**Background**

Structural steel shops cut gussets, brackets and base plates from 1.5 × 6 m plates, mostly in pairs. They need a twin-torch gantry CNC plasma cutting machine that takes two such plates at once. We are a machine builder with our own steel fabrication shop, and expect to sell 40 a year.

**Goals**

- Cut area at least 4.5 m across and 7.5 m along, on rails 10 m long at 6 m gauge.
- Both torches cut the same shape side by side. The operator resets their spacing between jobs, down to 250 mm.
- Rapid moves at 10 m/min and acceleration of 1.5 m/s². Path error within 0.5 mm over any metre.
- Mild steel plate up to 35 mm thick.
- A raised torch clears the plate support by 140 mm. A struck torch gives way and stops the machine. No torch sinks when the power fails.
- Emergency stops at the desk and on both sides.
- Works cost up to €40,000 without plasma sources and coolers.

**Constraints**

- Given: two 300 A plasma sources (890 × 420 × 900 mm, 140 kg), two coolers (50 kg) and two torches with a 45 mm barrel.
- Supplies arrive by the hall's overhead energy chain. Its end runs 3.24 m above the floor and 1.0 m outside the right rail, and pulls back with up to 300 N.
- Motion and control: 220 V, 2.5 kW. Protection IP21.
- Dusty hall, 5 to 35 °C. The rails' gauge may be out by 3 mm.
- The customer's crane lifts 2.5 t, and must set the complete gantry on its rails.
- None of our machine tools takes a 6 m weldment, and our paint line stops at 6 m. This volume pays for no casting patterns or moulds.

**Design reasoning**

**What the two plates ask for**

The heavy plate never moves, so it loads only the table. The gantry carries torches, leads and whatever I put on it. I expect it to weigh about 2.2 t and size the drives for 2.3 t. At 1.5 m/s² that is 3,450 N plus the 300 N pull of the hall's chain. The load leans toward the right rear, so I allow 1,400 kg on the right truck and 10 kN on its rear wheel.

**Where the plasma sources ride**

On the floor, the sources would keep 380 kg off the gantry with their coolers. But each torch needs a power cable, a coolant return, air and a pilot lead, and all of these would have to climb to 3.24 m and follow the whole travel. On the beam, the leads cross only the deck and two energy chains, one along the deck and one over the lifter. The extra mass costs 380 × 1.5 = 570 N of drive force, so the sources and coolers stand on the beam's deck.

**A beam that is straight without a planer**

The beam is a welded box, 6,600 long, 632 deep and 265 high. Its front plate is 12 mm, the deck 8, the rear and floor 6, with eight diaphragms inside. Its section has about 190 × 10⁶ mm⁴, so 6 kN of equipment spread over 6 m bends it by 5FL³/384EI = 0.4 mm.

We can't plane a weldment this long. Instead, the beam is stress-relieved and set on its two feet alone, and its guide pads are ground in line there. Its own weight is then already in the shape, and only the equipment bends the guides. Plates, pads and diaphragms are laser-cut or sawn S235.

**Two trucks, one of them guided**

Each truck has a servo, because a gantry pushed at one end would lag at the other. Each 750 W motor gives 2.4 N m × 30 × 0.9 / 0.02 m = 3,200 N. Two 400 W motors on the same reducers would give 3,400 N together, less than the 3,750 N needed.

Four stud rollers grip the left rail in pairs 1,310 mm apart. If one truck jams while the other pushes at its 3,800 N peak, a roller takes 3.8 × 6.05 / 1.31 = 17.5 kN, half its static rating. The right truck has no side rollers, so a gauge error can't wedge the gantry.

Its pinion must follow the rail, though. Gauge error is 3 mm, and 15 K of heat adds 6,000 × 12 × 10⁻⁶ × 15 = 1.1 mm. The aluminium drive slide therefore floats 4.5 mm each way on two shafts, and two springs press it toward the rack with about 1,500 N. The peak drive force parts the teeth with 3,800 × tan 20° = 1,380 N.

The reducer's face is 132.5 mm above the rack's middle and its shaft only 40 mm long, so the pinion runs in two 6007 bearings of its own. With the slide fully out the springs press with 1.96 kN, and the lower bearing takes √(3.8² + 1.96²) × 110.5 / 50 = 9.4 kN of its 10.2 kN static.

**One motor for two torches**

A servo on each carriage would let the spacing be programmed. It would also add a motor, reducer, pinion and drive to the cost, and take the rated load (servos, 24 V units and fans) from 2.2 to 2.6 kW, over the supply limit. As both torches cut the same shape, one 400 W servo drives the left carriage and a stainless band pulls the right one.

The band is 34 × 0.2 mm and runs round 80 mm pulleys. Bending stress is 190,000 × 0.2 / 80 = 475 MPa; half the pulley would double it. The return run passes inside the beam. To reset the spacing, the operator slackens the right carriage's jaw.

The cross pinion sits directly on its reducer's shaft, which sees 1.7 kN of drive force and 0.72 kN from the spring, together 1.85 kN of the 3.2 kN allowed. The drive hangs on a sprung plate whose pivot lies on the rack's pitch line, so the drive force doesn't swing it out. Each carriage runs on four size 25 guide blocks.

**Lifting, touching and being struck**

A 30 W gear motor turns a 5 mm lead ball screw through a 1:1 belt and lifts with 530 N. A ball screw runs back under load, so the motor has a 0.2 N m brake; the rated load asks 0.06 N m of it.

The torch sits in a slit aluminium ring, held by three springs on three pointed seats. Three proximity switches in series lie inside the triangle of the seats. Whichever way the ring tips, one of them opens. The same switches find the plate.

**A table to burn away**

Forty-nine bare 120 × 8 slats lie 175 mm apart on channel bearers. Under 35 mm plate, a bearer span of 2,100 mm carries 6.6 kN: 1.7 kN m over 70 cm³ is 25 MPa. The slats are only tacked on, so worn ones can be knocked off.

**Made forty times a year**

Trucks, beam, table and rail bases are laser-cut plate and sawn sections, welded. Sheet covers are cut and bent. Wheels, shafts and pinions are turned C45, with treads and teeth induction hardened. Slides and lifter plates are aluminium, milled or sawn. Rails, guides, ball screws, reducers, servos, chains and controls are bought. At 6.6 m the beam misses the paint line and is sprayed by hand.

**Cables, stops and supplies**

A mast on the beam's right end meets the hall's chain. Feeders and air hoses lie in cradles along the deck's rear edge. The travel servos' cables run inside the beam and down into the trucks. Two energy chains on the deck, bent opposite ways, serve the carriages, and a smaller one arches over to each torch. Stop buttons on the console and on both truck tails open a safety relay, which cuts all five drives and both arcs.

**Assembly and service**

The rail bases and the table come first, then rails and racks. The trucks are set on their rails, and the beam, with its guides already on, is lowered on a four-leg sling, dowelled and bolted. Carriages, lifters and deck units follow. Mesh springs are set from outside under the drive cover, and the rear side rollers through a hand hole. Lifter plugs and fuse are on the lifter's top.

**Check against the brief**

- Cut area: met, 5.25 × 8.26 m over the slats between limit switches, by the two torches together.
- Rails: met, 9.99 m at 6 m gauge.
- Torch spacing: met, 206 mm.
- Rapid: met, 12 m/min on both axes.
- Acceleration: met; the chain pulls 1 m outside the right rail and so costs that truck 350 N. Its motor's rotor, 0.8 kg and of the pinion's 20 mm radius, counts as ½ × 0.8 × 30² = 360 kg at the rack. That leaves (3,200 − 350) / 1,760 = 1.6 m/s² at rated torque, and 2.0 m/s² at the 3,800 N peak. Across the beam, 1,400 N gives 1.5 m/s² to 930 kg, far more than both carriages and the rotor count.
- Path error: to be tested.
- 35 mm plate: met for the table; cut quality to be tested.
- Raised torch: met, 163 mm at the upper limit switch.
- Struck torch: to be tested. Power failure: met by the brake.
- Emergency stops: met.
- Chain pull: to be tested; it puts only 14 MPa in the mast, but also bends the 8 mm deck under the mast's foot.
- 2.5 kW: to be tested; 2.2 kW of rated load leaves 0.3 kW for losses.
- IP21, dust and hall temperature: to be tested.
- Gauge error: met by the slide's play, 4.1 of 4.5 mm, if the trucks are dowelled within the other 0.4 mm. Missed by the springs at peak drive force: with the slide 4.1 mm inward they give about 1,070 of the 1,380 N needed.
- Crane: missed, for want of a spreader beam to keep the sling's legs off the main switch and cabinet. Its length, height and section and the legs' way past the mast have to be worked out, and the model lacks it. I expect the gantry to weigh 2.2 to 2.3 t, which leaves 200 kg for spreader and sling. All must be weighed together, and the share on the two front eye bolts as well, before release and before any complete gantry hangs from a crane.
- Front eye bolts: with 10 and 3.7 kN on the right truck's wheels, moments about the rear lug give the right one (10 × 0.13 + 3.7 × 1.415) / 0.56 = 11.7 kN. An M20 carries 11.8 kN pulled straight but only 8.4 kN at 45°, so both are M30, which carry 22 kN at 45°, where the leg would pull 16.5 kN. Their blocks, 70 × 70 × 40 mm, are welded to the end frames along both sides and below with a 5 mm throat. An upright pull of 11.7 kN, 35 mm from the frame, puts 16 MPa of shear and at most 94 MPa of bending in these welds.
- Cost: not costed; parts and hours have to be priced before release. The single cross drive, stock sections and laser-cut plate serve it.

Four weak spots remain. At the inner end of the slide's play the springs give only about 1,030 N, which holds the teeth to 2.8 kN of drive force; above that, the bushes' friction must help. This stays open: the mesh springs must give way to softer ones with more preload, for 1,380 N there and no more than 1.96 kN at the outer end, and room for them has to be worked out. The lower pinion bearing has little reserve at the peak. With the torches 2,120 mm apart, 2,352 mm of band lie between the jaws, and each 100 N stretches them by up to 0.18 mm, so the right torch follows slightly less exactly; the path test must cover it at the widest spacing. And the spacing is set by hand.

design.py (build123d, millimetres) builds the pieces and their assembly, and ends with product, the parts list, where each made piece names the folder of its shop programs. Part 1 of 5:

FILE: design.py
"""Twin-torch gantry CNC plasma cutting machine, 6 m gauge on 10 m rails.

x runs along the beam from the left rail, y along the rails from the beam's front, z up from the floor.
Plates of a truck, a carriage, the cabinet or the console have their x from that unit's middle.
"""

import math
from types import SimpleNamespace as Sizes

from build123d import *


def both(half, middle=0):
    return (middle - half, middle + half)


def grid(us, vs):
    return [(u, v) for u in us for v in vs]


def row(first, pitch, count):
    return [first + k * pitch for k in range(count)]


def ring(diameter, count, start=45, centre=(0, 0)):
    angles = [math.radians(start + 360 * k / count) for k in range(count)]
    return [(centre[0] + diameter / 2 * math.cos(a), centre[1] + diameter / 2 * math.sin(a)) for a in angles]


def walk(start, pitch, headings):
    """Points a pitch apart; the headings are measured from straight up."""
    points = [start]
    for heading in map(math.radians, headings):
        points.append((points[-1][0] + pitch * math.sin(heading), points[-1][1] + pitch * math.cos(heading)))
    return points


def mid(span):
    return (span[0] + span[1]) / 2


def size(span):
    return span[1] - span[0]


# ---- Standard parts; screws and nuts with no lock of their own go in with medium thread locker
PITCH = {3: 0.5, 4: 0.7, 5: 0.8, 6: 1, 8: 1.25, 10: 1.5, 12: 1.75, 16: 2, 20: 2.5}
CLEAR = {3: 3.4, 4: 4.5, 5: 5.5, 6: 6.6, 8: 9, 10: 11, 12: 13.5, 16: 17.5}
CAP_HEAD = {3: (5.5, 2.5), 4: (7, 3), 5: (8.5, 4), 6: (10, 5), 8: (13, 6), 10: (16, 8), 12: (18, 10), 16: (24, 14)}
BUTTON_HEAD = {3: (5.7, 2), 4: (7.6, 2.5), 5: (9.5, 3), 6: (10.5, 4)}
HEXAGON = {4: 7, 5: 8, 8: 13, 10: 16, 12: 18, 20: 30, 22: 27, 24: 36}
SINK = 2.24  # ISO 10642 head, in diameters
B6205, B6007, B6001, B6000 = (25, 52, 15), (35, 62, 14), (12, 28, 8), (10, 26, 8)  # bore, outside, width
BUFFER, TRAVEL_BUFFER = Sizes(d=30, length=20, stud=8, reach=15), Sizes(d=50, length=40, stud=10, reach=25)
SENSOR_D, SENSOR_L, GLAND_L, SENSOR_GAP, SENSOR_NUT = 12, 45, 6, 2, (4, 17)
LARGE_WASHER = (5.3, 15, 1.2)  # ISO 7093
WIDE_WASHER = (5.3, 20, 1.5)
CIRCLIP, CIRCLIP_GROOVE = (33, 42, 1.5), 1.6  # DIN 471, 35
FIT, PRESS, M6_PIN, SPACER_PLAY = 0.04, 0.02, 0.01, 0.2  # slip fit; interference of seats, halved on small bearings; oversize of ISO 2338 m6 pins
CENTRE = [(0, 0)]

# ---- Racks and pinions: module 2, 20 degrees
MODULE, PINION_TEETH, RACK_TEETH, PRESSURE, BACKLASH = 2, 20, 159, 20, 0.1
TOOTH = math.pi * MODULE
PINION_R, PINION_FACE, PINION_HUB = MODULE * PINION_TEETH / 2, 26, 34
RACK_S, RACK_L = 25, RACK_TEETH * TOOTH
RACK_HOLES = (150, RACK_L / 2, RACK_L - 150)

# ---- Track
GAUGE = 6000
SIDES = ((0, -1), (GAUGE, 1))  # each rail's x, and its outward way
DRIVE_Y = 150  # the travel pinions
TRACK_MID = DRIVE_Y + 367 * TOOTH  # the joint of the two rail lengths
BASE_L, BASE_W, BASE_H, BASE_FLANGE, BASE_WEB = 5000, 350, 250, 12, 10
WEB_H = BASE_H - 2 * BASE_FLANGE
STIFFENER_Y = row(-2500, 765, 4) + row(1030, 900, 8)
PAD_L, PAD_W, PAD_H, PAD_SEAT, PAD_SLOT = 196, 80, 40, 25, 110
PAD_Y = [TRACK_MID + y for y in (-4870, *row(-4120, 1030, 4), *both(55), *row(1030, 1030, 4), 4870)]  # each rail end has a pad of its own
CLAMP_X, CLAMP_W, CLAMP_T, CLAMP_HOLD, CLAMP_PRESS = (30, 98), 45, 16, 76, 39.5
SIDE_BOLT = (24, PAD_SEAT + 6)
RAIL_L, RAIL_H, RAIL_HEAD, RAIL_FOOT, RAIL_FOOT_T, RAIL_WEB = 5 * RACK_L, 105, 50, 92, 12, 11  # 24 kg/m rail
RAIL_Z = BASE_H + PAD_SEAT
RAIL_TOP = RAIL_Z + RAIL_H
RACK_Z, RACK_Y = 334.5, row(TRACK_MID - 4 * RACK_L, RACK_L, 9)
PINION_X = RAIL_WEB / 2 + RACK_S - MODULE + PINION_R
TRAVEL = (-1650, 6850)
STRIKER_X, STRIKER_Y, STRIKER_Z, STRIKER, STRIKER_TAP = 145, (-780, 490), (270, 390), (40, 60), 42
STOP_T, STOP_POST, STOP_BUFFER_Z, STOP_RAMP = 20, (40, 70), 45, (160, 10)
TRAVEL_SWITCH_Z = BASE_H + STOP_RAMP[1] + SENSOR_GAP

# ---- Table
SLAT_X, SLAT_H, SLAT_T, SLAT_Y = (380, 5770), 120, 8, row(-1870, 175, 49)
FOOT_D, FOOT_T = 240, 20
SLEEPER, SLEEPER_X, SLEEPER_Y = (120, 53, 6), (480, 5670), row(-1890, 2100, 5)
BEARER, BEARER_L, BEARER_X, BEARER_Y = (140, 60, 7), 4450, row(640, 1160, 5), -2110  # two lengths, butt-welded on the middle sleeper
TABLE_POST, CLIP, CLIP_L = (80, 43, 5), (60, 60, 6), 130
BEARER_Z = FOOT_T + SLEEPER[0]
SLAT_Z = BEARER_Z + BEARER[0]
TABLE_TOP = SLAT_Z + SLAT_H
WORK_TERMINAL, WORK_TERMINAL_X, WORK_BOLTS = (120, 120, 15), 4700, grid((-40, 0, 40), [30])
PLATE, PLATE_AT = (1500, 6000, 12), ((1345, -890), (3330, -940))

# ---- Trucks
TRUCK_W, TRUCK_T, SKIN_T, SKIN_R = 250, 10, 8, 12
TRUCK_IN = TRUCK_W / 2 - TRUCK_T
TRUCK_Y, KNEE_Y, SHOULDER_Y = (-922, 810), -370, -145
TRUCK_Z, NOSE_Z, SADDLE_Z, BEAM_Z = 340, 630, 860, 880
RIB_Y, RIB_T = (15, 295, TRUCK_Y[1] - 5), 10
SADDLE_X, SADDLE_T = (-170, 230), BEAM_Z - SADDLE_Z
SADDLE_BOLTS, SADDLE_DOWELS, SADDLE_WAY = grid((-148, 195), (60, 290, 580)), grid([195], (190, 450)), (30, 220)
WHEEL_D, WHEEL_W, WHEEL_WEB, WHEEL_Y = 150, 60, 44, (-725, 560)
AXLE_Z, AXLE_D, AXLE_TAP = RAIL_TOP + WHEEL_D / 2, 24.99, (6, 13)
BOSS_D, BOSS_SPIGOT, BOSS_BODY, BOSS_TIP, BOSS_NOSE, BOSS_STEP, CAP_T = 62, 56, 30, 44, 32, 4, 6
WHEEL_PLAY = 0.6  # between the welded bosses
BOSS_L = (TRUCK_W - WHEEL_W - WHEEL_PLAY) / 2
BRIDGE_Y, BRIDGE_Z, BRIDGE_W = (-865, 445), (383, 403), 70
SIDE_ROLLER = Sizes(d=47, width=24, body=27, rim=0.8, stud=20, pitch=1.5, reach=40.5, thread=21, collar=24, collar_l=18, throw=1, key=10)  # NUKRE47
ROLLER_X, FRAME_SILL = both((RAIL_HEAD + SIDE_ROLLER.d) / 2), 411
HAND_HOLE_Y, HAND_HOLE_Z, HAND_COVER_Z = (403, 513), (405, 535), (352, 560)  # for the rear side rollers; the front ones are set through the nose frame
HAND_COVER_SCREWS = grid([mid(HAND_HOLE_Y)], both(92, mid(HAND_COVER_Z)))
SLOPE = Pos(0, mid((KNEE_Y, SHOULDER_Y)), mid((NOSE_Z, BEAM_Z))) * Rot(math.degrees(math.atan2(BEAM_Z - NOSE_Z, SHOULDER_Y - KNEE_Y)), 0, 0)
NAME_PLATE, NAME_PLACE, NAME_SCREWS = (155, 100, 1), SLOPE * Pos(0, 33), grid(both(70), both(42))
TRUCK_STOP = [(0, 760)]  # a stop button in each tail cover
END_COVER_T, SCRAPER, SCRAPER_SCREWS = 3, (64, 40, 6), grid(both(18), [404])
COVER_Y, COVER_Z, COVER_DEPTH, COVER_T = (-170, 390), (350, 835), 90, 2
COVER_POSTS, POST_D = grid(both(225, mid(COVER_Y)), both(190, mid(COVER_Z))), 16
SENSOR_WAY_Z, SENSOR_WAY_D = 365, 16

# ---- Servo drives
SERVO_750 = Sizes(flange=80, length=130, pilot=70, circle=90, screw=6, shaft=19, reach=35,
                  barrel=90, square=False, barrel_l=85, adapter=42, out_pilot=60, nose=3, out_circle=80, out_screw=6, out=20, out_l=40, key=6, ratio=30)
SERVO_400 = Sizes(flange=60, length=91, pilot=50, circle=70, screw=5, shaft=14, reach=30,
                  barrel=70, square=True, barrel_l=62, adapter=33, out_pilot=60, nose=19, out_circle=75, out_screw=5, out=16, out_l=48, key=5, ratio=25)
MOTOR_FLANGE_T, SERVO_SOCKETS, SOCKET_L, OUT_SHOULDER = 8, (36, 11), 12, (25, 1)
SLIDE_Z, SLIDE_LUG, SLIDE_W, SLIDE_NECK, SLIDE_RECESS = (385, 455), 80, 200, 116, 12
SLIDE_PLAY = 4.5  # each way: the pinion follows its rack as far as the right truck floats on its rail
SLIDE_BORE, SLIDE_LIP, LIP_D, BEARING_CAP_D, BEARING_CAP_T, END_PLAY = B6007[1] + FIT / 2, 3, 56, 94, 12, 0.1
PINION_BEARING_Z = (SLIDE_Z[0] + SLIDE_LIP, SLIDE_Z[1] - SLIDE_LIP - B6007[2])
SLIDE_SEAT, PINION_SPACER_L = SLIDE_Z[1] + BEARING_CAP_T, size(PINION_BEARING_Z) - B6007[2]
SHAFT_D, SHAFT_COLLAR, SHAFT_TAP, SHAFT_AT = 15.95, 22, (8, 18), grid(both(80), [408])
SHAFT_L, SHAFT_STOP = 2 * TRUCK_IN - 1, TRUCK_IN + PINION_X - SLIDE_LUG - SLIDE_PLAY
BUSH = (16, 20, 20)
MESH_SPRING = Sizes(outer=29, wire=4.5, coils=5.5, fitted=47, free=61.5)  # the pair gives 1500 N; the peak drive force parts the teeth with 1380 N
ADJUSTER = Sizes(d=24, pitch=1.5, depth=1.2, thread=45, relief=4, head=10, hexagon=27)
TRAVEL_PINION_Z, PINION_COLLAR, JOURNAL_D = (321.5, 458), (41, 6), B6007[0] + PRESS

# ---- Beam
BEAM_X, BEAM_Y, DECK_Z = (-170, 6430), (8, 640), 1145
FRONT_T, REAR_T, DECK_T, FLOOR_T, DIAPHRAGM_T, END_FRAME_T = 12, 6, 8, 6, 6, 10
BEAM_IN, BEAM_TOP = (BEAM_Y[0] + FRONT_T, BEAM_Y[1] - REAR_T), DECK_Z - DECK_T
DECK_FROM, DECK_BACK = 330, 860
DIAPHRAGM_X, BEAM_WINDOW, BEAM_WINDOW_AT = row(375, 750, 8), (440, 140), [(350, 1015)]
END_SCREWS = grid((45, 325, 605), (920, 1115))
LUG_X, LUG_T, LUG_EYE = (BEAM_X[0] + 12, BEAM_X[1] - 12), 15, (690, 1255)
LIFTING_BLOCK, EYE_BOLT = (70, 70, 40), 30  # for the front legs of a four-leg sling, ahead of the centre of mass
LIFTING_POINTS = grid(both((size(BEAM_X) - LIFTING_BLOCK[0]) / 2 - END_FRAME_T, mid(BEAM_X)), [130])
CRADLE_X, CRADLE_Y, CRADLE_H, CRADLE_W, CRADLE_T = row(1600, 490, 10), (770, 844), 80, 30, 3  # for the feeders on the deck
TOP_PAD_Y, TOP_PAD_T, FACE_PAD_W, BEAM_PAD_L = (8, 78), 12, 30, size(BEAM_X) / 2
# the beam rests on its two feet alone while its pads are ground and tapped, so that its own weight leaves the guides straight
SEAT_STOCK = 0.5  # the welded beam is stress-relieved and straightened; its pads are then ground in line rather than planed
PAD_TOP = DECK_Z + TOP_PAD_T
GUIDE_L, SHORT_GUIDE_L, GUIDE_H, GUIDE_BORE, GUIDE_PITCH = 3960, 2640, 22, 9, 60  # size 25 profile guide; the joints of guides and pads are staggered
GUIDE_HALF = [(11.5, 0), (11.5, 7), (8.5, 10), (8.5, 13), (11.5, 16), (11.5, 20.5), (10, GUIDE_H)]
GUIDE_HOLES = row(GUIDE_PITCH / 2, GUIDE_PITCH, size(BEAM_X) // GUIDE_PITCH)
PAD_HOLES, GUIDE_STRIP = GUIDE_HOLES[:len(GUIDE_HOLES) // 2], (15, 0.3)
BEAM_PAD_X, TOP_GUIDE_Y, FACE_GUIDE_Z = row(BEAM_X[0], BEAM_PAD_L, 2), 19.5, 895
END_STRIP, END_STRIP_SCREWS = (210, 5, 30), grid((20, 190), [TOP_PAD_T / 2 + 1])
BLOCK_H, BLOCK_X, BLOCK_HOLES = 40, both(46), both(17.5)
BLOCK_TAPS = ("z", BLOCK_H, -8, 6, grid(BLOCK_HOLES, BLOCK_HOLES))
BAND_Z, BAND_W, BAND_T, BAND_BAR_T = 1015, 34, 0.2, 8
PULLEY_X, PULLEY_D, PULLEY_RIM, PULLEY_W, PULLEY_FLANGE, PULLEY_GAP, PULLEY_SPACER_D = (-92, 6300), 80, 86, 42, 3, 2, 16
PULLEY_PLAY = 0.3  # above the stack of spacers, inner rings and sleeve
PULLEY_Y = -BLOCK_H + BAND_BAR_T + BAND_T + PULLEY_D / 2
HOUSING, HOUSING_FRONT, HOUSING_TONGUE, HOUSING_GRIP = (136, 130), -52, (50, 80), 35
HOUSING_SCREWS, HOUSING_SLOT, HOUSING_RECESS = grid(both(54), both(53)), (13, CLEAR[8], 4.4), (19, 15, 7)
HOUSING_REACH, HOUSING_POCKET, HOUSING_RELIEF = 14, (-51, -41), (30, 50, 10)
HOUSING_RELIEFS = grid([0], both((HOUSING_TONGUE[1] + HOUSING_RELIEF[1]) / 2))
JACK_X, JACK_Y, JACK_Z, JACK_LUG = PULLEY_X[1] - 90, -14, both(45, BAND_Z), (16, 25, 30)
CROSS_STOP, CROSS_STOP_Y, CROSS_STOP_Z = (20, 60, 80), 114, 62
CAM, CAM_Y, CAM_SCREWS = (170, 16, 16), 136, both(30)  # it passes over the cross switches
CROSS_SWITCHES = grid((310, 5730), [CAM_Y])

# ---- Carriages
CARRIAGE_X, TORCH_REACH = (2515, 4635), (355, 5685)
CARRIAGE_W, CARRIAGE_Y, CARRIAGE_Z = 180, (-56, -BLOCK_H), (820, 1398)
SHELF_Y, SHELF_Z = (-BLOCK_H, 144), (PAD_TOP + BLOCK_H, PAD_TOP + BLOCK_H + 12)
CROSS_SWITCH_Z = SHELF_Z[0] - CAM[2] - SENSOR_GAP
COUNTERBORE = (11, 7)
BLOCK_SCREW_X = [x + dx for x in BLOCK_X for dx in BLOCK_HOLES]
FACE_BLOCK_SCREWS = grid(BLOCK_SCREW_X, [FACE_GUIDE_Z + dz for dz in BLOCK_HOLES])
TOP_BLOCK_SCREWS = grid(BLOCK_SCREW_X, [TOP_GUIDE_Y + dy for dy in BLOCK_HOLES])
SHELF_SCREWS = grid((-60, 0, 60), [mid(SHELF_Z)])
HOOD_T, HOOD_TOP_T, HOOD_Z, HOOD_ARM = 3, 6, (1192, 1406), 270
HOOD_W = CARRIAGE_W + 2 * HOOD_T
HOOD_PLATE_SCREW, HOOD_SHELF_SCREW = (mid(CARRIAGE_Y), 1370), (62, mid(SHELF_Z))
HOOD_WAY, HOOD_WAY_D = (-56, 90), 44
BAND_BAR_X, BAND_BAR_H, BAND_BAR_SCREWS = (-45, 130), 70, both(30)
JAW, JAW_X, JAW_SCREWS = (24, 10), 116, both(26)
CROSS_RACK_Y, CROSS_RACK_HOLE, CROSS_RACK_X = 48, 10, row(CARRIAGE_X[0] - 400 * TOOTH, RACK_L, 6)
CROSS_PINION_Y, CROSS_PINION_Z = CROSS_RACK_Y + RACK_S - MODULE + PINION_R, (1159, SHELF_Z[1] - SERVO_400.nose - OUT_SHOULDER[1])
SWING_T, SWING_W, SWING_PLAY, SWING_WELL, SWING_FLOOR, SHELF_WINDOW = 16, 74, 2, SERVO_400.barrel + 2, (92, 10), (97, 80, 5.5)
SWING_PINS = [(57 * side, PINION_R * side) for side in (-1, 1)]  # the first is the pivot, on the rack's pitch line
SWING_SLOT, SWING_SLOT_TURN = (10.6, 10 + 2 * SWING_PLAY, 5), math.degrees(math.atan2(*SWING_PINS[1][::-1]))
SWING_SPRING, SWING_SPRING_AT = Sizes(outer=14, wire=2.5, coils=7, fitted=32, free=40), (79, -2, 9)  # 41 N m about the pivot, against 35 N m at the peak drive force
SWING_OUTLINE = [(-70, -SWING_W / 2, 6), (88, -SWING_W / 2, 6), (88, SWING_SPRING_AT[1], 2), (67, SWING_SPRING_AT[1], 4.5), (67, SWING_W / 2, 6), (-70, SWING_W / 2, 6)]
ABUTMENT_X, ABUTMENT_Y, ABUTMENT_H, ABUTMENT_SCREWS = (38, 88), (41, 53), 20, grid((44, 66), [47])
CARRIAGE_BUFFER = (90, 1270)
SPACING = (HOOD_W + BUFFER.length - size(CARRIAGE_X), TORCH_REACH[1] - CARRIAGE_X[1])
CROSS = (TORCH_REACH[0] - CARRIAGE_X[0], size(SPACING))

# ---- Lifters
LIFT = (-45, 155)  # the tip is 19 below the slats' tops before the lower limit switch is reached
LIFTER_W, LIFTER_FRONT, LIFTER_Z, LIFTER_T, LIFTER_COVER_T = 156, -194, (890, 1398), 12, 2
LIFTER_BACK = (CARRIAGE_Y[0] - LIFTER_T, CARRIAGE_Y[0])
LIFTER_MOUNTS, PLATE_SCREW_X = grid(both(66), (975, 1185)), both(24)
BEARING_PLATE_Z, BEARING_PLATE_FRONT = (1331, 1351), -135
END_PLATE_Z = (LIFTER_Z[0] + LIFTER_T / 2, LIFTER_Z[1] - LIFTER_T / 2)
PLATE_SCREWS = grid(PLATE_SCREW_X, (*END_PLATE_Z, mid(BEARING_PLATE_Z)))
COVER_BACK_SCREWS, COVER_END_Y = grid([mid(LIFTER_BACK)], (1040, 1165)), -175
LIFTER_COVER_SCREWS = COVER_BACK_SCREWS + grid([COVER_END_Y], END_PLATE_Z)
RAM_Y, RAM_Z, RAM, RAM_ROD = -165, (705, 1205), (50, 36), 10
RAM_SCREW_X = both(11)
RAM_TAPS = ("z", RAM_Z[0], 18, 6, grid(RAM_SCREW_X, [0]))
GROOVED, GROOVED_ROOT = (8, 30, 14), 13
STUD, ECCENTRIC, NOSE_L = Sizes(hexagon=19, nose=13, tap=15), 0.8, 2
STUD_AT = grid(both((RAM[0] + RAM_ROD) / 2 + GROOVED_ROOT), (930, 1130))
STUD_L = LIFTER_BACK[0] - RAM_Y - GROOVED[2] / 2
SCREW_Y, SCREW_D, SCREW_LEAD = -108, 16, 5  # ball screw 1605
NUT_D, NUT_FLANGE, NUT_FLANGE_T, NUT_HOLES = 28, 48, 10, ring(38, 4)
BRACKET_W, BRACKET_Z = 44, (1075, 1105)
BRACKET_SWEEP = (BRACKET_Z[0] + LIFT[0], BRACKET_Z[1] + LIFT[1])
LIFT_STOP_D, LIFT_STOP_L = 16, 24
LIFT_STOPS = grid([0], (BRACKET_SWEEP[0] - NUT_FLANGE_T - LIFT_STOP_D / 2, BRACKET_SWEEP[1] + LIFT_STOP_D / 2))
STUD_SCREWS = [(x, z + ECCENTRIC) for x, z in STUD_AT] + LIFT_STOPS
LIMIT, LIMIT_GRIP, LIMIT_GAP, LIMIT_SCREWS = (18, 30, 14), 9, 1, grid(both(5), [-9])
LIMIT_AT = grid([-18], both(size(BRACKET_SWEEP) / 2 + 6, mid(BRACKET_SWEEP)))  # the bracket covers their ends before it meets a stop
GEARMOTOR_X, GEARMOTOR_Z, GEARMOTOR_D, GEARMOTOR_L = 51, 1345, 42, 150
GEARMOTOR_TAPS = ("z", 0, -8, 4, ring(35, 4))
RETAINERS = grid([0], both(19, SCREW_Y))  # their washers lap the outer ring
BELT_PULLEY_Z, BELT_PULLEY_D, BELT_PULLEY_L, LOCK_SPACER, LOCK_SPACER_D = 1360, 28, 19, 3, 14
SOCKET_AT, TOUCH_SOCKET_AT, FUSE_AT, PLUG_L = (-55, -88), (-55, -130), (-50, -168), 26  # in the lifter's top
SOCKET, TOUCH_SOCKET, FUSE = (20, 20), (12, 20), (12, 35)  # thread, and length under the flange

# ---- Torch holders and torches
TORCH_Y, TORCH_D, TORCH_L, TORCH_HEAD = -360, 45, 423, 130
TIP_Z = TABLE_TOP + PLATE[2] + 5
ARM_Z, ARM_W, RAM_FOOT = (630, 645), 70, (50, 35)
RING_D, RING_COLLAR, RING_Z, RING_FLANGE, RING_H = 132, 72, 652, 8, 48
RING_SCREW, RING_SLIT, RING_SEAT, RING_EXIT, RING_NOTCH = (-29, 32), 2, -9, 14, 12
SEATS, HOLDER_SPRINGS = ring(118, 3, 90), ring(110, 3, 30)
TOUCH_SENSORS = ring(92, 3, 90)  # inside the triangle of the seats: whichever way the ring tips, one lifts and none dips
SPRING_HOLE, SPRING_RECESS = 10.5, (16.5, 2)  # the ring tips 10 degrees on its screws, 41 at the torch's tip
SEAT = Sizes(shank=6.03, length=10, d=10, height=9.2, tip=1.6)
HOLDER_SPRING = Sizes(outer=16, wire=1.8, coils=8, fitted=40, free=52)
SPRING_FOOT = RING_Z + RING_FLANGE - SPRING_RECESS[1]
SPRING_TOP = SPRING_FOOT + HOLDER_SPRING.fitted
SLEEVE_Z, SLEEVE_D, CLIP_Z, TOUCH_Z = (725, 845), 53, (745, 780), ARM_Z[1] + 1

# ---- Energy chains: each is drawn as a fixed and a moving length that lap by a few links
DECK_CHAIN = Sizes(pitch=62, height=56, width=110, plate=6, radius=118, bend=6, lap=4)
ARCH_CHAIN = Sizes(pitch=45, height=32, width=58, plate=4, headings=row(7.5, 7.5, 8) + row(80, 20, 5))
TRAY, TRAY_L, CHAIN_Y = (120, 25, 5), 3060, 210
CHAIN_Z = DECK_Z + TRAY[1] + DECK_CHAIN.height / 2
CHAIN_END = 20  # the last pin, from the carriage's middle
CHAIN_LINKS = ((22, 27), (15, 35))  # in each chain's upper and lower run
CHAIN_WAYS = (-1, 1)  # the side of its carriage on which each chain bends
BEND_X = [x + way * (CHAIN_END + upper * DECK_CHAIN.pitch) for x, way, (upper, _) in zip(CARRIAGE_X, CHAIN_WAYS, CHAIN_LINKS)]
ANCHOR_X = [x - way * (lower - 0.5) * DECK_CHAIN.pitch for x, way, (_, lower) in zip(BEND_X, CHAIN_WAYS, CHAIN_LINKS)]
CHAIN_SCREW_X, CHAIN_SCREW_Y, CHAIN_GRIP = CHAIN_END + DECK_CHAIN.pitch / 2, both(30), 6
ARCH_FOOT, ARCH_LINKS = 870, (2, 12)  # straight links at the carriage and at the torch
ARCH_PINS = walk((TORCH_Y, ARCH_FOOT + ARCH_LINKS[1] * ARCH_CHAIN.pitch), ARCH_CHAIN.pitch, ARCH_CHAIN.headings)[::-1]
ARCH_Y, ARCH_Z = ARCH_PINS[0]
ARCH_POST, ARCH_SCREWS = (45, 6, 145), grid(both(12), [ARCH_Z - 1.5 * ARCH_CHAIN.pitch])
ARCH_BACK = ARCH_Y + ARCH_CHAIN.height / 2

# ---- Deck units
SOURCE, SOURCE_Z, SOURCE_X, SOURCE_Y = (784, 410), (80, 865), (1838, 3880), 510
SOURCE_SEAM, CASE_T, REGULATOR_REACH, PORT_L, OUTLET_X = 695, 12, 40, 30, SOURCE[0] / 2 + 12
SOURCE_TERMINALS, SOURCE_PORTS, SOURCE_OUTLETS = (60, 530), grid([-150], (650, 715, 780)), grid(row(-150, 60, 6), [150])
GRILLE, GRILLE_AT = (104, 460, 20), grid((-116, 0, 116), [445])
SOURCE_TAPS = ("z", 0, 20, 10, grid(both(280), both(170)))
REGULATOR_TAP = ("x", -SOURCE[0] / 2, 12, 12, [(-130, 430)])
COOLER, COOLER_Z, COOLER_X, COOLER_Y = (580, 450), (25, 632), (665, 4890), 525
COOLER_SKIN, COOLER_PORTS = 4, grid((-60, 20, 100), [480])
COOLER_TAPS = ("z", 0, 20, 10, grid(both(240), both(165)))
UNIT_BOLTS = [(x + u, y + v) for xs, y, taps in ((SOURCE_X, SOURCE_Y, SOURCE_TAPS), (COOLER_X, COOLER_Y, COOLER_TAPS))
              for x in xs for u, v in taps[4] if v > 0]
DECK_WAY, WAY_D = (3080, 420), 120
CABINET_X, CABINET_W, CABINET_Y, CABINET_Z, SHEET_T, FRAME_T = 5680, 930, (300, 750), (DECK_Z, 1790), 2, 5
CABINET_IN = CABINET_W / 2 - SHEET_T
CABINET_BOLTS, CABINET_WAY = grid(both(400), (560, 700)), (220, 480)
DOOR_SCREWS = grid(both(445), (1260, 1510, 1760))
PANEL, PANEL_Y, PANEL_POSTS = (840, 540), (322, 327), grid(both(400), both(250, mid(CABINET_Z)))
PANEL_UNITS = {  # width, height, depth, places
    "Servo drive": (60, 170, 170, grid((-330, -240, -150), [1600])),
    "Power supply": (215, 115, 50, [(50, 1620)]),
    "Mains filter": (100, 60, 50, [(290, 1640)]),
    "Breaker": (45, 90, 75, [(340, 1470)]),
    "Contactor": (60, 80, 85, grid((255, 175), [1470])),
    "Safety relay": (90, 90, 95, [(60, 1450)]),
    "Terminal strip": (300, 30, 25, [(200, 1290)]),
}
TAB, TAB_T, TERMINAL_DEPTH = 16, 3, 6
PANEL_EARTH, FLOOR_EARTH, DOOR_EARTH = [(340, 1232)], [(330, 620)], [(250, 1300)]
EARTH_WASHER, EARTH_LUG_T, EARTH_LUG_L = (5.3, 10, 0.6), 0.8, 22
PANEL_SCREWS = [(x, z + dz) for w, h, d, places in PANEL_UNITS.values() for x, z in places for dz in both((h + TAB) / 2)]
BOARD, BOARD_AT, BOARD_HOLES = (150, 90, 1.6), (-220, 1350), grid((-70, 0, 70), both(40))
BOARD_TERMINALS = {"J1": (-52, 37), "J2": (-20, 37), "J3": (24, 37), "J4": (-50, -37), "J5": (18, -37), "J6": (50, -37)}
STANDOFF_D, STANDOFF_L, STANDOFFS = 4.2, 12, [(BOARD_AT[0] + u, BOARD_AT[1] + v) for u, v in BOARD_HOLES]
FAN, FAN_AT, FAN_HOLES = (120, 38), grid([600], (1450, 1650)), [(-52.5, -52.5), (52.5, 52.5)]  # 120 mm fans
FAN_TAPS = ("z", 0, 10, 4, FAN_HOLES)
FILTER, FILTER_AT, AIR_SLOT, AIR_SLOTS = (125, 125, 14), grid((-340, -200), [1320]), (86, 7), row(-42, 12, 8)
MAST_AT, MAST, MAST_TOP, MAST_FOOT = (6250, 580), (100, 4), 3060, (180, 12)
MAST_PAD, MAST_BOLTS, MAST_BORE, MAST_WAY = (190, 15), grid(both(72), both(72)), 70, 30
TIE_Z, TIE_W, TIE_T = (1765, 2680), 12, 1.5
MAST_ARM, MAST_ARM_L, MAST_ARM_Z, BRACE, BRACE_ANGLE, BRACE_RISE = (80, 6), 650, 3000, (50, 3), 35, 480
BRACE_L = BRACE_RISE / math.cos(math.radians(BRACE_ANGLE))
JUNCTION, JUNCTION_X = (260, 200, 120), 400
JUNCTION_SCREWS = both(JUNCTION[0] / 2 + 10)
JUNCTION_FACE, JUNCTION_Z = MAST_AT[0] + MAST[0] / 2 + JUNCTION_X - JUNCTION[0] / 2, MAST_ARM_Z + 96
TOW_AT, TOW_W, TOW_T = (700, 240), 260, 8  # the end of the hall's energy chain, from the arm's root
WORK_STUD, WORK_STUDS = Sizes(d=40, height=45, tip=70, foot=10), grid((480, 400), [0])
MAIN_SWITCH, MAIN_SWITCH_AT, SWITCH_PLATE, SWITCH_SCREWS = (180, 260, 140), (40, 1510), (230, 200, 6), grid(both(102), both(70))
SWITCH_GLANDS, SWITCH_GLAND_D, FEEDER_X, FEEDER_Y = grid([-MAIN_SWITCH_AT[0]], both(50)), 20, 17, 34

# ---- Console
CONSOLE_W, CONSOLE_BACK, CONSOLE_FRONT, CONSOLE_LIP = 440, -465, -775, -1000
CONSOLE_Z, CONSOLE_FLOOR_T, ROOF_T, DESK_Z = (886, 1562), 6, 3, (945, 1040)
CONSOLE_IN = CONSOLE_W / 2 - SHEET_T
CONSOLE_LINE = [(CONSOLE_FRONT, CONSOLE_Z[1]), (CONSOLE_FRONT, DESK_Z[1]), (CONSOLE_LIP, DESK_Z[0]), (CONSOLE_LIP, CONSOLE_Z[0])]
DESK = Pos(0, mid((CONSOLE_LIP, CONSOLE_FRONT)), mid(DESK_Z)) * Rot(math.degrees(math.atan2(size(DESK_Z), CONSOLE_FRONT - CONSOLE_LIP)), 0, 0)
BUTTONS, SELECTORS, BUTTON_D, BUTTON_L, STOP_BUTTON_L = grid((-160, -100), both(40)), grid(row(-20, 60, 4), both(40)), 22, 40, 30
CONSOLE_SCREWS = grid(both(200), (906, 1542))
COLUMN_Y, COLUMN, COLUMN_WAY, COLUMN_BOLTS, PLUG_T = -700, (133, 4), 60, ring(95, 4), 12
COLUMN_Z = (NOSE_Z, CONSOLE_Z[0] - CONSOLE_FLOOR_T)
CNC, CNC_Z, CNC_BODY, SCREEN, SCREEN_Z, STOP_BUTTON = (396, 500, 12), 1302, (340, 440, 70), (250, 170), 70, (150, -90)
CNC_TAPS = ("y", 0, -7, 4, grid(both(186), both(234)))
CNC_SCREWS = [(x, CNC_Z + z) for x, z in CNC_TAPS[4]]
THC, THC_Y = (340, 240, 150), -625
THC_TAPS = ("z", 0, 10, 5, grid(both(120), [0]))
THC_SCREWS = [(x, THC_Y + y) for x, y in THC_TAPS[4]]

# ---- Cables
CABLE_BEND = 4  # in diameters
WIRING_Y = (445, 545)  # the planes in which the cabinet's wires cross: before the low units, and before the servo drives
LANES, LANE_Z = grid(row(-32, 16, 5), row(-24, 16, 4)) + [(-48, 8)], 988  # the bundle inside the beam
REAR_LANES, REAR_FLOOR = both(-18, mid(CRADLE_Y)), DECK_Z + CRADLE_T
TORCH_LEADS = (  # diameter, lane in the deck chain, lane in the arch chain, place in the torch's barrel
    (16, -33, -16, (-10, 0)),  # water-cooled power cable
    (10, -19, -3, (3, -7)),  # coolant return
    (10, -8, 8, (6, 6)),  # air
    (4, 0, 15, (14, -2)),  # pilot arc
)
LIFTER_LANE, SERVO_LANES, TOUCH_LANE = 8, (19, 29), 21


# ---- Features, for use inside a BuildPart. Points are given on the two axes square to the one named, in the order x, y, z.

WAY = {"x": Vector(1, 0, 0), "y": Vector(0, 1, 0), "z": Vector(0, 0, 1)}
FACING = {"+x": Rot(0, 90, 0), "-x": Rot(0, -90, 0), "+y": Rot(-90, 0, 0), "-y": Rot(90, 0, 0), "+z": Rot(0, 0, 0), "-z": Rot(180, 0, 0)}
CUT = Mode.SUBTRACT


def across(axis, level):
    return {"x": Plane.YZ.offset(level), "y": Plane.XZ.offset(-level), "z": Plane.XY.offset(level)}[axis]


def on(way, level, points=CENTRE):
    """Places on the face at that level, with their z pointing that way."""
    return [Pos(across(way[1], level).from_local_coords(p)) * FACING[way] for p in points]


def outline(corners, plane=Plane.XY):
    """A polygon; a corner's third number is its radius."""
    with BuildSketch(plane) as sketch:
        Polygon(*[c[:2] for c in corners], align=None)
        for u, v, radius in (c for c in corners if len(c) > 2):
            fillet(sketch.vertices().sort_by_distance((u, v, 0))[0], radius)
    return sketch.sketch


def mirrored(half):
    return half + [(-u, *rest) for u, *rest in reversed(half)]


def block(xs, ys, zs, mode=Mode.ADD):
    with Locations((mid(xs), mid(ys), mid(zs))):
        Box(abs(size(xs)), abs(size(ys)), abs(size(zs)), mode=mode)


def prism(axis, span, corners, mode=Mode.ADD):
    extrude(outline(corners, across(axis, span[0])), size(span), dir=WAY[axis], mode=mode)


def rounds(axis, span, diameter, points=CENTRE, mode=Mode.ADD):
    with BuildSketch(across(axis, span[0])) as sketch:
        with Locations(*points):
            Circle(diameter / 2)
    extrude(sketch.sketch, size(span), dir=WAY[axis], mode=mode)


def holes(axis, span, diameter, points=CENTRE):
    rounds(axis, span, diameter, points, CUT)


def pads(axis, span, sizes, points=CENTRE, radius=0, mode=Mode.ADD):
    with BuildSketch(across(axis, span[0])) as sketch:
        with Locations(*points):
            RectangleRounded(*sizes[:2], radius) if radius else Rectangle(*sizes[:2])
    extrude(sketch.sketch, size(span), dir=WAY[axis], mode=mode)


def windows(axis, span, sizes, points=CENTRE, radius=0):
    pads(axis, span, sizes, points, radius, CUT)


def hexagon(span, flats, mode=Mode.ADD):
    prism("z", span, ring(flats / math.cos(math.pi / 6), 6, 0), mode)


def turned(profile, mode=Mode.ADD):
    """A profile of (radius, z) revolved about z."""
    return revolve(outline(profile, Plane.XZ), Axis.Z, mode=mode)


def cut_at(places, profile):
    tool = turned(profile, Mode.PRIVATE)
    with Locations(*places):
        add(tool, mode=CUT)


def tapped(axis, face, depth, d, points):
    """Blind threads, drilled three pitches deeper."""
    core, drilled = (d - PITCH[d]) / 2, abs(depth) + 3 * PITCH[d]
    profile = [(0, 0), (d / 2, 0), (d / 2, abs(depth)), (core, abs(depth)), (core, drilled), (0, drilled + 0.6 * core)]
    cut_at(on("+-"[depth < 0] + axis, face, points), profile)


def countersunk(way, face, thickness, d, points):
    head, hole = SINK * d / 2, CLEAR[d] / 2
    cut_at(on(way, face, points), [(0, 0), (head, 0), (hole, hole - head), (hole, -thickness), (0, -thickness)])


def counterbored(way, face, thickness, points, depth=COUNTERBORE[1]):
    """For M6 cap screws."""
    head, hole = COUNTERBORE[0] / 2, CLEAR[6] / 2
    cut_at(on(way, face, points), [(0, 0), (head, 0), (head, -depth), (hole, -depth), (hole, -thickness), (0, -thickness)])


def folded(axis, span, line, t, radius):
    """Sheet of thickness t on the left of the line, with that inner radius at each bend."""
    ways = [(Vector(b) - Vector(a)).normalized() for a, b in zip(line, line[1:])]
    near, far = [], []
    for point, before, after in zip(line, ways[:1] + ways, ways + ways[-1:]):
        shifted = Vector(point) + WAY["z"].cross(before + after) * t / (1 + before.dot(after))
        turn = before.cross(after).Z
        near.append((*point, radius + t * (turn > 0)) if abs(turn) > 1e-9 else point)
        far.append((shifted.X, shifted.Y, radius + t * (turn < 0)) if abs(turn) > 1e-9 else (shifted.X, shifted.Y))
    prism(axis, span, near + far[::-1])


def tube_profile(bore, outside, length, edge=0):
    a, b = bore / 2, outside / 2
    if not edge:
        return [(a, 0), (b, 0), (b, length), (a, length)]
    return [(a, 0), (b - edge, 0), (b, edge), (b, length - edge), (b - edge, length), (a, length)]


# ---- Stock sections and standard parts

def flat_bar(xs, ys, zs):
    with BuildPart() as part:
        block(xs, ys, zs)
    return part.part


def sleeve(bore, outside, length, edge=0):
    with BuildPart() as part:
        turned(tube_profile(bore, outside, length, edge))
    return part.part


def channel(section, length):
    """Lying on its back along x."""
    width, leg, wall = section
    with BuildPart() as part:
        block((0, length), both(width / 2), (0, leg))
        block((0, length), both(width / 2 - wall), (wall, leg), CUT)
    return part.part


def box_tube(width, height, wall, span):
    with BuildPart() as part:
        pads("x", span, (width, height), radius=2 * wall)
        windows("x", span, (width - 2 * wall, height - 2 * wall), radius=wall)
    return part.part


def shank(d, length):
    tip = min(0.12 * d, 0.6)
    return [(0, -length), (d / 2 - tip, -length), (d / 2, tip - length)]


def cap_screw(d, length):
    head, key = CAP_HEAD[d]
    with BuildPart() as part:
        turned(shank(d, length) + [(d / 2, 0), (head / 2, 0), (head / 2, 0.9 * d), (head / 2 - 0.09 * d, d), (0, d)])
        hexagon((0.45 * d, d), key, CUT)
    return part.part


def button_screw(d, length):
    head, key = BUTTON_HEAD[d]
    with BuildPart() as part:
        turned(shank(d, length) + [(d / 2, 0), (head / 2, 0), (head / 2, 0.1 * d), (0.4 * head, 0.35 * d), (0.21 * head, 0.55 * d), (0, 0.55 * d)])
        hexagon((0.22 * d, 0.55 * d), key, CUT)
    return part.part


def sunk_screw(d, length):
    with BuildPart() as part:
        turned(shank(d, length) + [(d / 2, (1 - SINK) * d / 2), (SINK * d / 2, 0), (0, 0)])
        hexagon((-0.44 * d, 0), round(0.63 * d), CUT)
    return part.part


def set_screw(d, length):
    with BuildPart() as part:
        turned(shank(d, length) + [(d / 2, 0), (0, 0)])
        hexagon((-0.39 * length, 0), d / 2, CUT)
    return part.part


def hex_bolt(d, length):
    with BuildPart() as part:
        turned(shank(d, length) + [(d / 2, 0), (0, 0)])
        hexagon((0, 0.65 * d), HEXAGON[d])
    return part.part


def nut(d, height, flats=None):
    with BuildPart() as part:
        hexagon((0, height), flats or HEXAGON[d])
        holes("z", (0, height), d)
    return part.part


def nylon_nut(d, height):
    top = height + 0.3 * d
    with BuildPart() as part:
        add(nut(d, height))
        turned([(d / 2, height), (0.47 * HEXAGON[d], height), (0.4 * HEXAGON[d], top), (d / 2, top)])
    return part.part


def race(bearing):
    return bearing[0] + 0.32 * (bearing[1] - bearing[0])


def inner_ring(bearing):
    return sleeve(bearing[0], race(bearing), bearing[2])


def outer_ring(bearing):
    return sleeve(race(bearing) + 0.1, bearing[1], bearing[2], 0.3)


def make_circlip():
    with BuildPart() as part:
        turned(tube_profile(*CIRCLIP))
        block((0, CIRCLIP[1]), both(1.5), (0, CIRCLIP[2]), CUT)
    return part.part


def coil_spring(spring):
    return sleeve(spring.outer - 2 * spring.wire, spring.outer, spring.fitted)


def rubber_buffer(b):
    with BuildPart() as part:
        turned(shank(b.stud, b.reach) + [(b.stud / 2, 0), (b.d / 2, 0), (b.d / 2, b.length, 3), (0, b.length)])
    return part.part


def make_proximity_switch():
    """Its sensing face is at z = 0."""
    with BuildPart() as part:
        rounds("z", (0, SENSOR_L), SENSOR_D)
        rounds("z", (SENSOR_L, SENSOR_L + GLAND_L), 8)
    return part.part


def make_shoulder_screw():
    """ISO 7379, shoulder 10."""
    top = SWING_T + 0.1
    with BuildPart() as part:
        turned(shank(8, 11) + [(4, 0), (4.98, 0), (4.98, top), (8, top), (8, top + 7), (0, top + 7)])
        hexagon((top + 3, top + 7), 5, CUT)
    return part.part


def grommet(hole, wall):
    bore, lip = hole / 2 - 3, hole / 2 + 1.5
    with BuildPart() as part:
        turned([(bore, -wall), (hole / 2, -wall), (hole / 2, 0), (lip, 0), (lip, 3), (bore, 3)])
    return part.part


# ---- Track

def make_base_flange():
    return flat_bar(both(BASE_W / 2), (0, BASE_L), (0, BASE_FLANGE))


def make_base_web():
    return flat_bar(both(BASE_WEB / 2), (0, BASE_L), (0, WEB_H))


def make_base_stiffener():
    root, edge, snipe = BASE_WEB / 2, BASE_W / 2 - 3, 12
    with BuildPart() as part:
        prism("y", both(BASE_WEB / 2), [(root, snipe), (root + snipe, 0), (edge, 0), (edge, WEB_H), (root + snipe, WEB_H), (root, WEB_H - snipe)])
    return part.part


def make_rail_pad():
    with BuildPart() as part:
        pads("z", (0, PAD_H), (PAD_L, PAD_W))
        windows("z", (PAD_SEAT, PAD_H), (PAD_SLOT, PAD_W))
        tapped("z", PAD_H, -23, 12, grid(both(CLAMP_HOLD), [0]))
        for side in (-1, 1):
            holes("x", (side * PAD_SLOT / 2, side * PAD_L / 2), 10, [(side * SIDE_BOLT[0], SIDE_BOLT[1])])
    return part.part


def make_rail_clamp():
    with BuildPart() as part:
        block(CLAMP_X, both(CLAMP_W / 2), (0, CLAMP_T))
        holes("z", (0, CLAMP_T), CLEAR[12], [(CLAMP_HOLD, 0)])
        holes("z", (0, CLAMP_T), 10, [(CLAMP_PRESS, 0)])
    return part.part


def make_rail():
    foot, web, head = RAIL_FOOT / 2, RAIL_WEB / 2, RAIL_HEAD / 2
    half = [(foot, 0), (foot, RAIL_FOOT_T), (32, RAIL_FOOT_T), (web, 22, 6), (web, 74), (head, 79), (head, RAIL_H - 1.5), (head - 1.5, RAIL_H)]
    with BuildPart() as part:
        prism("y", (0, RAIL_L), mirrored(half))
        holes("x", both(web), CLEAR[8], [(start + y, RACK_Z - RAIL_Z) for start in row(0, RACK_L, 5) for y in RACK_HOLES])
    return part.part


def rack_teeth():
    """Along x, back on y = 0, half a gap at each end."""
    slope, root = math.tan(math.radians(PRESSURE)), RACK_S - 2.25 * MODULE
    top, foot = TOOTH / 4 - MODULE * slope, TOOTH / 4 + 1.25 * MODULE * slope
    teeth = [(x + dx, y) for x in row(TOOTH / 2, TOOTH, RACK_TEETH) for dx, y in ((-foot, root), (-top, RACK_S), (top, RACK_S), (foot, root))]
    prism("z", both(RACK_S / 2), [(0, 0), (0, root), *teeth, (RACK_L, root), (RACK_L, 0)])


def make_travel_rack():
    with BuildPart() as part:
        rack_teeth()
        tapped("y", 0, 11.5, 8, grid(RACK_HOLES, [0]))
    return part.part


def make_travel_stop():
    """A post for the buffer; the proximity switch sees its foot first."""
    (length, height), (back, top) = STOP_RAMP, STOP_POST
    with BuildPart() as part:
        prism("x", both(STOP_T / 2), [(-back, 0), (length, 0), (length, height), (0, height, 8), (0, top), (-back, top, 10)])
        tapped("y", 0, -TRAVEL_BUFFER.reach - 3, TRAVEL_BUFFER.stud, [(0, STOP_BUFFER_Z)])
    return part.part


# ---- Table

def make_table_foot():
    with BuildPart() as part:
        rounds("z", (0, FOOT_T), FOOT_D)
    return part.part


def make_table_sleeper():
    return channel(SLEEPER, size(SLEEPER_X))


def make_table_post():
    return channel(TABLE_POST, SLAT_Z)


def make_table_bearer():
    return channel(BEARER, BEARER_L)


def make_slat():
    return flat_bar((0, size(SLAT_X)), both(SLAT_T / 2), (0, SLAT_H))


def make_slat_clip():
    width, height, wall = CLIP
    with BuildPart() as part:
        prism("x", both(CLIP_L / 2), [(0, 0), (width, 0), (width, wall), (wall, wall), (wall, height), (0, height)])
    return part.part


def make_work_terminal():
    """It takes the two work leads and the table's earth."""
    span = (0, WORK_TERMINAL[2])
    with BuildPart() as part:
        pads("z", span, WORK_TERMINAL)
        holes("z", span, 12, WORK_BOLTS)
    return part.part


# ---- Trucks

def truck_side():
    span, (nose, tail) = both(TRUCK_T / 2), TRUCK_Y
    prism("x", span, [(nose, TRUCK_Z), (nose, NOSE_Z), (KNEE_Y, NOSE_Z, SKIN_R), (SHOULDER_Y, BEAM_Z, SKIN_R + SKIN_T),
                      (0, BEAM_Z), (0, SADDLE_Z), (tail, SADDLE_Z), (tail, TRUCK_Z)])
    holes("x", span, BOSS_SPIGOT + 0.4, grid(WHEEL_Y, [AXLE_Z]))


def make_inner_side():
    with BuildPart() as part:
        truck_side()
        holes("x", both(TRUCK_T), CLEAR[8], [(DRIVE_Y + y, z) for y, z in SHAFT_AT])
        holes("x", both(TRUCK_T), SENSOR_WAY_D, grid(STRIKER_Y, [SENSOR_WAY_Z]))
    return part.part


def make_outer_side():
    with BuildPart() as part:
        truck_side()
        holes("x", both(TRUCK_T), ADJUSTER.d, [(DRIVE_Y + y, z) for y, z in SHAFT_AT])
        windows("x", both(TRUCK_T), (220, 320), [(DRIVE_Y, 620)], 30)  # service window
        windows("x", both(TRUCK_T), (size(HAND_HOLE_Y), size(HAND_HOLE_Z)), [(mid(HAND_HOLE_Y), mid(HAND_HOLE_Z))], 8)
        holes("x", both(TRUCK_T), 5, HAND_COVER_SCREWS)
    return part.part


def make_hand_cover():
    span = both(COVER_T / 2)
    with BuildPart() as part:
        pads("x", span, (size(HAND_HOLE_Y) + 16, size(HAND_COVER_Z)), [(mid(HAND_HOLE_Y), mid(HAND_COVER_Z))], 8)
        holes("x", span, CLEAR[5], HAND_COVER_SCREWS)
    return part.part


def truck_skin():
    folded("x", both(TRUCK_IN), [(0, BEAM_Z), (SHOULDER_Y, BEAM_Z), (KNEE_Y, NOSE_Z), (TRUCK_Y[0], NOSE_Z)], SKIN_T, SKIN_R)


def make_left_skin():
    with BuildPart() as part:
        truck_skin()
        with Locations(*[NAME_PLACE * Pos(x, y) for x, y in NAME_SCREWS]):
            Hole(3 / 2, SKIN_T)
    return part.part


def make_name_plate():
    span = (0, NAME_PLATE[2])
    with BuildPart() as part:
        pads("z", span, NAME_PLATE, radius=8)
        holes("z", span, CLEAR[3], NAME_SCREWS)
    return part.part


def column_holes(span):
    holes("z", span, COLUMN_WAY, [(0, COLUMN_Y)])
    holes("z", span, CLEAR[8], [(x, COLUMN_Y + y) for x, y in COLUMN_BOLTS])


def make_right_skin():
    with BuildPart() as part:
        truck_skin()
        column_holes((NOSE_Z - SKIN_T, NOSE_Z))
    return part.part


def end_screws(top):
    return grid(both(100), (TRUCK_Z + 25, top - 25))

def truck_frame(top, cover_top):
    span, window = both(RIB_T / 2), (FRAME_SILL, top - 40)
    with BuildPart() as part:
        prism("y", span, mirrored([(45, RAIL_TOP + 8, 5), (45, TRUCK_Z), (TRUCK_IN, TRUCK_Z), (TRUCK_IN, top)]))
        windows("y", span, (160, size(window)), [(0, mid(window))], 12)
        holes("y", span, 5, end_screws(cover_top))
        holes("y", span, 6, SCRAPER_SCREWS)
    return part.part


def make_nose_frame():
    return truck_frame(NOSE_Z - SKIN_T, NOSE_Z)


def make_truck_rib():
    return truck_frame(SADDLE_Z, SADDLE_Z)


def truck_cover(top):
    span = both(END_COVER_T / 2)
    with BuildPart() as part:
        prism("y", span, mirrored([(36, RAIL_TOP + 5, 3), (36, TRUCK_Z), (TRUCK_W / 2, TRUCK_Z, 3), (TRUCK_W / 2, top, 3)]))
        holes("y", span, CLEAR[5], end_screws(top))
        holes("y", span, CLEAR[6], SCRAPER_SCREWS)
    return part.part


def make_nose_cover():
    return truck_cover(NOSE_Z)


def make_tail_cover():
    with BuildPart() as part:
        add(truck_cover(SADDLE_Z))
        holes("y", both(END_COVER_T), BUTTON_D + 0.4, TRUCK_STOP)
    return part.part


def make_scraper():
    width, height, t = SCRAPER
    with BuildPart() as part:
        prism("y", both(t / 2), mirrored([(width / 2, 0.3), (width / 2, height, 8)]))
        windows("y", both(t / 2), (CLEAR[6], 11), [(x, z - RAIL_TOP) for x, z in SCRAPER_SCREWS], 3)
    return part.part


def make_saddle():
    span, half = both(SADDLE_T / 2), TRUCK_W / 2
    with BuildPart() as part:
        block(SADDLE_X, (0, BEAM_Y[1]), span)
        block(both(half), (BEAM_Y[1], TRUCK_Y[1]), span)
        holes("z", span, CLEAR[16], SADDLE_BOLTS)
        holes("z", span, 12 - PRESS, SADDLE_DOWELS)
        holes("z", span, 90, [SADDLE_WAY])
    return part.part


def make_axle_boss():
    """From the side plate's outer face inward; its nose touches the bearing's inner ring only."""
    bore, spigot, body, nose = B6205[0] / 2, BOSS_SPIGOT / 2, BOSS_D / 2, BOSS_NOSE / 2
    with BuildPart() as part:
        turned([(bore, 0), (spigot - 1, 0), (spigot, 1), (spigot, TRUCK_T), (body, TRUCK_T), (body, BOSS_BODY),
                (BOSS_TIP / 2, BOSS_L - BOSS_STEP), (nose, BOSS_L - BOSS_STEP), (nose, BOSS_L), (bore, BOSS_L)])
    return part.part


def make_wheel():
    seat, depth, web, rim = (B6205[1] - PRESS) / 2, B6205[2], WHEEL_WEB / 2, WHEEL_D / 2
    half = [(web, depth), (seat, depth), (seat, 1), (seat + 1, 0), (rim - 2, 0), (rim, 2)]
    with BuildPart() as part:
        turned(half + [(r, WHEEL_W - z) for r, z in reversed(half)])
    return part.part


def make_wheel_spacer():
    return sleeve(B6205[0] + SPACER_PLAY, BOSS_NOSE, WHEEL_W - 2 * B6205[2])


def make_axle():
    with BuildPart() as part:
        turned(tube_profile(0, AXLE_D, TRUCK_W, 1))
        tapped("z", 0, AXLE_TAP[1], AXLE_TAP[0], CENTRE)
        tapped("z", TRUCK_W, -AXLE_TAP[1], AXLE_TAP[0], CENTRE)
    return part.part


def make_axle_cap():
    with BuildPart() as part:
        rounds("z", (0, CAP_T), BOSS_D)
        countersunk("+z", CAP_T, CAP_T, 6, CENTRE)
    return part.part


def make_roller_bridge():
    with BuildPart() as part:
        block(both(TRUCK_IN), both(BRIDGE_W / 2), (0, size(BRIDGE_Z)))
        holes("z", (0, size(BRIDGE_Z)), SIDE_ROLLER.collar, grid(ROLLER_X, [-SIDE_ROLLER.throw]))
    return part.part


def make_side_roller_stud():
    """Turned by the socket in its upper end, its eccentric collar sets the roller against the rail's head."""
    s = SIDE_ROLLER
    with BuildPart() as part:
        rounds("z", (-s.width - 2 * s.rim, 0), s.body)
        rounds("z", (0, s.collar_l), s.collar - FIT, [(0, -s.throw)])
        turned(tube_profile(0, s.stud, s.reach, 1))
        hexagon((s.reach - 8, s.reach), s.key, CUT)
    return part.part


def make_side_roller():
    return sleeve(SIDE_ROLLER.body + 0.1, SIDE_ROLLER.d, SIDE_ROLLER.width, 1)


def make_striker():
    """It meets a buffer; the travel switch sits in its foot, and the lead leaves by the cross hole."""
    foot = STRIKER_Z[0]
    with BuildPart() as part:
        pads("z", STRIKER_Z, STRIKER)
        holes("x", both(STRIKER[0]), SENSOR_WAY_D, [(0, SENSOR_WAY_Z)])
        holes("z", (foot, SENSOR_WAY_Z), SENSOR_D - 1)
        holes("z", (foot, foot + STRIKER_TAP), SENSOR_D)
    return part.part


def make_cover_post():
    with BuildPart() as part:
        rounds("z", (0, COVER_DEPTH - COVER_T), POST_D)
        tapped("z", COVER_DEPTH - COVER_T, -13, 6, CENTRE)
    return part.part


def make_drive_cover():
    """A tray with four flanges and open corners, its face on z = 0."""
    long, high, corner = size(COVER_Y) / 2, size(COVER_Z) / 2, 2 * COVER_T
    with BuildPart() as part:
        for axis, half, other in (("x", long, high), ("y", high, long)):
            folded(axis, both(other - corner), [(half, -COVER_DEPTH), (half, 0), (-half, 0), (-half, -COVER_DEPTH)], COVER_T, COVER_T)
        holes("z", (-COVER_T, 0), CLEAR[6], [(z - mid(COVER_Z), y - mid(COVER_Y)) for y, z in COVER_POSTS])
    return part.part


# ---- Servo drives: x points from the pinion to its rack

def make_drive_slide():
    """It carries the pinion on two bearings, so that the reducer's shaft only turns it."""
    back, neck, lug = PINION_X - TRUCK_IN + SLIDE_PLAY, SLIDE_NECK / 2, SLIDE_W / 2
    half = [(back, neck, 10), (0, neck, 8.5), (0, lug, 3), (SLIDE_LUG, lug, 3)]
    with BuildPart() as part:
        prism("z", SLIDE_Z, half + [(x, -y, r) for x, y, r in reversed(half)])
        holes("z", (PINION_BEARING_Z[0], SLIDE_Z[1]), SLIDE_BORE)
        holes("z", SLIDE_Z, LIP_D)
        counterbored("-z", SLIDE_Z[0], size(SLIDE_Z), ring(SERVO_750.out_circle, 4), SLIDE_RECESS)
        holes("x", (0, SLIDE_LUG), BUSH[1] - PRESS, SHAFT_AT)
    return part.part


def make_bearing_cap():
    """Its spigot shuts the pinion's bearings in, and its recess centres the reducer on them."""
    s, top, low = SERVO_750, BEARING_CAP_T, END_PLAY - SLIDE_LIP
    bore, spigot, pilot, rim = LIP_D / 2, (SLIDE_BORE - FIT) / 2, s.out_pilot / 2, BEARING_CAP_D / 2
    with BuildPart() as part:
        turned([(bore, low), (spigot - 0.5, low), (spigot, low + 0.5), (spigot, 0), (rim, 0), (rim, top),
                (pilot + 0.5, top), (pilot, top - 0.5), (pilot, top - s.nose - 1), (bore, top - s.nose - 1)])
        holes("z", (0, top), CLEAR[s.out_screw], ring(s.out_circle, 4))
    return part.part


def make_pinion_spacer():
    return sleeve(B6007[0] + SPACER_PLAY, PINION_COLLAR[0], PINION_SPACER_L)


def make_bearing_spacer():
    """Between the outer rings, as the pinion spacer is between the inner ones."""
    return sleeve(LIP_D, B6007[1] - SPACER_PLAY, PINION_SPACER_L)


def make_guide_shaft():
    """The springs keep the pinion in its rack; the collar only catches the slide when the truck is off the rail."""
    collar, r = SHAFT_COLLAR / 2, SHAFT_D / 2
    with BuildPart() as part:
        turned([(0, 0), (collar - 0.5, 0), (collar, 0.5), (collar, SHAFT_STOP), (r, SHAFT_STOP), (r, SHAFT_L - 1), (r - 1, SHAFT_L), (0, SHAFT_L)])
        tapped("z", 0, SHAFT_TAP[1], SHAFT_TAP[0], CENTRE)
    return part.part


def make_mesh_spring():
    return coil_spring(MESH_SPRING)


def make_spring_adjuster():
    """Screwed into the outer side plate, it carries the shaft's end and loads the spring."""
    r, core, end, relief = ADJUSTER.d / 2, ADJUSTER.d / 2 - ADJUSTER.depth, ADJUSTER.thread, ADJUSTER.thread - ADJUSTER.relief
    with BuildPart() as part:
        turned([(0, 0), (core, 0), (r, ADJUSTER.depth), (r, relief), (core, relief), (core, end), (0, end)])
        hexagon((end, end + ADJUSTER.head), ADJUSTER.hexagon)
        holes("z", (0, end + ADJUSTER.head), BUSH[0])
    return part.part


def key_height(shaft, key):
    """DIN 6885 keyway, from the axis."""
    return shaft / 2 + key / 2 - 0.2


def keyway(shaft, key, span):
    block((0, key_height(shaft, key)), both(key / 2), span, CUT)


def feather_key(shaft, key, span):
    block((0, key_height(shaft, key) - 0.3), both(key / 2 - 0.01), span)


def pinion(servo, hub):
    """The hub is a profile of (radius, z) from the teeth up."""
    length = hub[-1][1]
    base, root, tip = PINION_R * math.cos(math.radians(PRESSURE)), PINION_R - 1.25 * MODULE, PINION_R + MODULE

    def flank(radius, tooth, side):
        roll, pressure = math.acos(min(base / radius, 1)), math.radians(PRESSURE)
        half = (TOOTH / 2 - BACKLASH) / (2 * PINION_R) + math.tan(pressure) - pressure - math.tan(roll) + roll
        angle = 2 * math.pi * tooth / PINION_TEETH + side * half
        return (radius * math.cos(angle), radius * math.sin(angle))

    with BuildPart() as part:
        with BuildSketch():
            with BuildLine():
                for k in range(PINION_TEETH):
                    for side in (-1, 1):
                        Line(flank(root, k, side), flank(base, k, side))
                        ThreePointArc(*[flank(r, k, side) for r in (base, PINION_R, tip)])
                    Line(flank(tip, k, -1), flank(tip, k, 1))
                    Line(flank(root, k, 1), flank(root, k + 1, -1))
            make_face()
        extrude(amount=PINION_FACE)
        turned([(0, PINION_FACE), (PINION_HUB / 2, PINION_FACE), *hub, (0, length)])
        holes("z", (0, length), servo.out)
        keyway(servo.out, servo.key, (0, length))
    return part.part
